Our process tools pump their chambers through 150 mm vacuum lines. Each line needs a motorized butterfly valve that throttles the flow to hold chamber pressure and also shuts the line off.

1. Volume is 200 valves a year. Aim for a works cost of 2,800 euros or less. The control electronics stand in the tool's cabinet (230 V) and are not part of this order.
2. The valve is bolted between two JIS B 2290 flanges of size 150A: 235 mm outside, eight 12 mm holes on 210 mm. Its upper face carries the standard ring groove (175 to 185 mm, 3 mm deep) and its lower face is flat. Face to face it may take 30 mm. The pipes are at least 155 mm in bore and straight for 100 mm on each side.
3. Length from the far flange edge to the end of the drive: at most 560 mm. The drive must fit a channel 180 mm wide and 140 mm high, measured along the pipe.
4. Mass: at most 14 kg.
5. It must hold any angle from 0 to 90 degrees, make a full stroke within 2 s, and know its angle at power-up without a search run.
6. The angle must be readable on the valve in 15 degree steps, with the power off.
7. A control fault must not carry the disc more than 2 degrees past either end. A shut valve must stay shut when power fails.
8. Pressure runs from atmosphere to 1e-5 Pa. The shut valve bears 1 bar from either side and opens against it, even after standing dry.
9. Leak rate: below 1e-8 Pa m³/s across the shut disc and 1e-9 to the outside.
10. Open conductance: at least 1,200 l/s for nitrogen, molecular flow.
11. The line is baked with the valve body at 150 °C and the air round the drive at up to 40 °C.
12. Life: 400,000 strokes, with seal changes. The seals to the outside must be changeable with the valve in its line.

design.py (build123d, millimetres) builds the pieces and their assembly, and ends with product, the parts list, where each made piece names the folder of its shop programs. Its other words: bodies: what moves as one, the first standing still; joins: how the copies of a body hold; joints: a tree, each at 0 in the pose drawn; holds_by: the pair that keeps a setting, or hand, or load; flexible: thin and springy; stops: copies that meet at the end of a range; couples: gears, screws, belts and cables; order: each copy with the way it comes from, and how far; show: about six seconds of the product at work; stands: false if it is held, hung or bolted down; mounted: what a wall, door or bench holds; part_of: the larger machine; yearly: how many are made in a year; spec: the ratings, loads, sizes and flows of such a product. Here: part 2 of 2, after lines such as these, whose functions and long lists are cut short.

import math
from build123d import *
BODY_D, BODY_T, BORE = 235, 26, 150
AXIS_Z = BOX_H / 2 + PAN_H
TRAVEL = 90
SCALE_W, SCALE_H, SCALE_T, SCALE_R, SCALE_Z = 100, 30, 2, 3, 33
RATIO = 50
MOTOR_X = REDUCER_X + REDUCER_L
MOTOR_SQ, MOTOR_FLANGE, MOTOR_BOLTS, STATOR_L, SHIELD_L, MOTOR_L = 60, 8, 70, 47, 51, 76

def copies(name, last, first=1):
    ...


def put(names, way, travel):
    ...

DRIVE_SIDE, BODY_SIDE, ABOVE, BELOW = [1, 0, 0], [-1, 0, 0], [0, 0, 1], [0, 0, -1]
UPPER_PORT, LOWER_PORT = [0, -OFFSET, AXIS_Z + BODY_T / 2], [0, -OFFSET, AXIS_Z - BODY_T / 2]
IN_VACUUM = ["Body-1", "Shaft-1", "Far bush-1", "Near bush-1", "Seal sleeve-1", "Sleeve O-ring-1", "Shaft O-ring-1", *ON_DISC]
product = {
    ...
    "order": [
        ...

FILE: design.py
        # The disc screws' preload carries the torque: a film of vacuum grease on thread and head, 4.5 N m, and the same again after the first strokes
        put(copies("Disc screw", 5), ABOVE, 30),  # with the disc centred by its ring and the shaft pushed home, where the air holds it
        put("Scale carrier-1", DRIVE_SIDE, 20),
        put(copies("Carrier screw", 2), DRIVE_SIDE, 20),
        put("Scale-1", DRIVE_SIDE, 20),
        put(copies("Scale screw", 2), DRIVE_SIDE, 20),
        put("Key-1", BELOW, 40),
        {"group": "arm", "steps": [{"put": ["Stop arm-1"]}, put("Pointer-1", BODY_SIDE, 10), put(copies("Pointer washer", 2), BODY_SIDE, 10),
                                   put(copies("Pointer screw", 2), BODY_SIDE, 15)]},
        put("@arm", DRIVE_SIDE, 50),
        put("Set screw-1", BELOW, 30),
        {"group": "stops", "steps": [{"put": ["Stop bridge-1"]}, put(copies("Stop screw", 2), BELOW, 30), put(copies("Lock nut", 2), BELOW, 10)]},
        put(copies("Bridge dowel", 2), DRIVE_SIDE, 20),
        put("@stops", DRIVE_SIDE, 50),
        put(copies("Bridge screw", 2), DRIVE_SIDE, 40),
        put(copies("Side dowel", 2), DRIVE_SIDE, 20),
        put(copies("Side plate", 2), DRIVE_SIDE, 30),
        put(copies("Side screw", 4), BODY_SIDE, 60),
        put(copies("Side dowel", 4, 3), DRIVE_SIDE, 20),
        put("Reducer plate-1", DRIVE_SIDE, 30),
        put(copies("Plate screw", 4), DRIVE_SIDE, 40),
        {"group": "gear", "steps": [{"put": ["Reducer-1", "Reducer shaft-1", "Reducer hub-1", "Reducer plug-1"]},
                                    put(["Coupling-1", "Coupling spider-1", "Coupling drive hub-1"], BODY_SIDE, 50)]},
        put("@gear", DRIVE_SIDE, 90),  # the coupling's near hub is clamped from above, before the top cover goes on
        put(copies("Reducer washer", 4), DRIVE_SIDE, 70),
        put(copies("Reducer screw", 4), DRIVE_SIDE, 90),
        # The motor arrives whole, and the reducer's plug comes out while its hub is clamped on the motor shaft
        {"group": "servo", "steps": [{"put": ["Motor-1", "Motor flange-1", "Motor shaft-1"]}, put(copies("Encoder screw", 8), DRIVE_SIDE, 30)]},
        put("@servo", DRIVE_SIDE, 40),
        put(copies("Motor washer", 4), DRIVE_SIDE, 80),
        put(copies("Motor screw", 4), DRIVE_SIDE, 90),
        put("Top cover-1", ABOVE, 40),
        put(copies("Cover screw", 4), ABOVE, 40),
        put("Bottom cover-1", BELOW, 40),
        put(copies("Cover screw", 8, 5), BELOW, 40),
    ],
    "show": [{"move": {"motor": TRAVEL * RATIO}, "seconds": 2}, {"move": {"motor": 30 * RATIO}, "seconds": 1.5},
             {"move": {"motor": 45 * RATIO}, "seconds": 1}, {"move": {"motor": 0}, "seconds": 1.5}],
    "stands": False,
    "mounted": ["Body-1"],
    "part_of": "vacuum line of a process chamber",
    "spec": {
        "mates": [["Body-1", "JIS B 2290 VG150 flange, PCD 210", UPPER_PORT, ABOVE], ["Body-1", "JIS B 2290 VF150 flange, PCD 210", LOWER_PORT, BELOW]],
        "vacuum": IN_VACUUM, "wetted": IN_VACUUM, "meets": ["air", "N2", "Ar"],
        "mbar": 1e-7, "bar": 1, "bake_c": 150, "range_c": [5, 150],  # the body's heat; the air round the motor stays under 40 C
        "volts": 230, "watts": 200, "rpm": 3000, "grams": 12700,  # fuse, overload trip and cables belong to the tool's servo amplifier
        "size": [BODY_D / 2 + MOTOR_X + MOTOR_L, BODY_D, AXIS_Z + SCALE_Z + SCALE_H],
        # The shaft has 30 N m without end and 60 for the moment of unseating, where a dry ring under 1 bar takes 36 to 45
        "work": [{"drive": "motor", "by": "motor", "out": "valve", "travel": TRAVEL, "newtons": need, "rated": torque}
                 for need, torque in ((24000, 640), (45000, 1280))],
        # The amplifier stops at 60 N m to spare a jammed disc; gearbox, coupling, keys and stops bear the motor's whole peak, 90
        "loads": [{"on": "Disc-1", "newtons": 1800, "way": BELOW}, {"on": "Disc-1", "newtons": 1800, "way": ABOVE}, {"joint": "valve", "newton_metres": 60}],
        "flows": [{"of": "air", "bar": 1, "in": [0, BORE / 4, UPPER_PORT[2] - 1], "out": [0, BORE / 4, LOWER_PORT[2] - 1],
                   "open": {"valve": TRAVEL}, "shut": {"valve": 0}, "bore": 60}],
    },
}
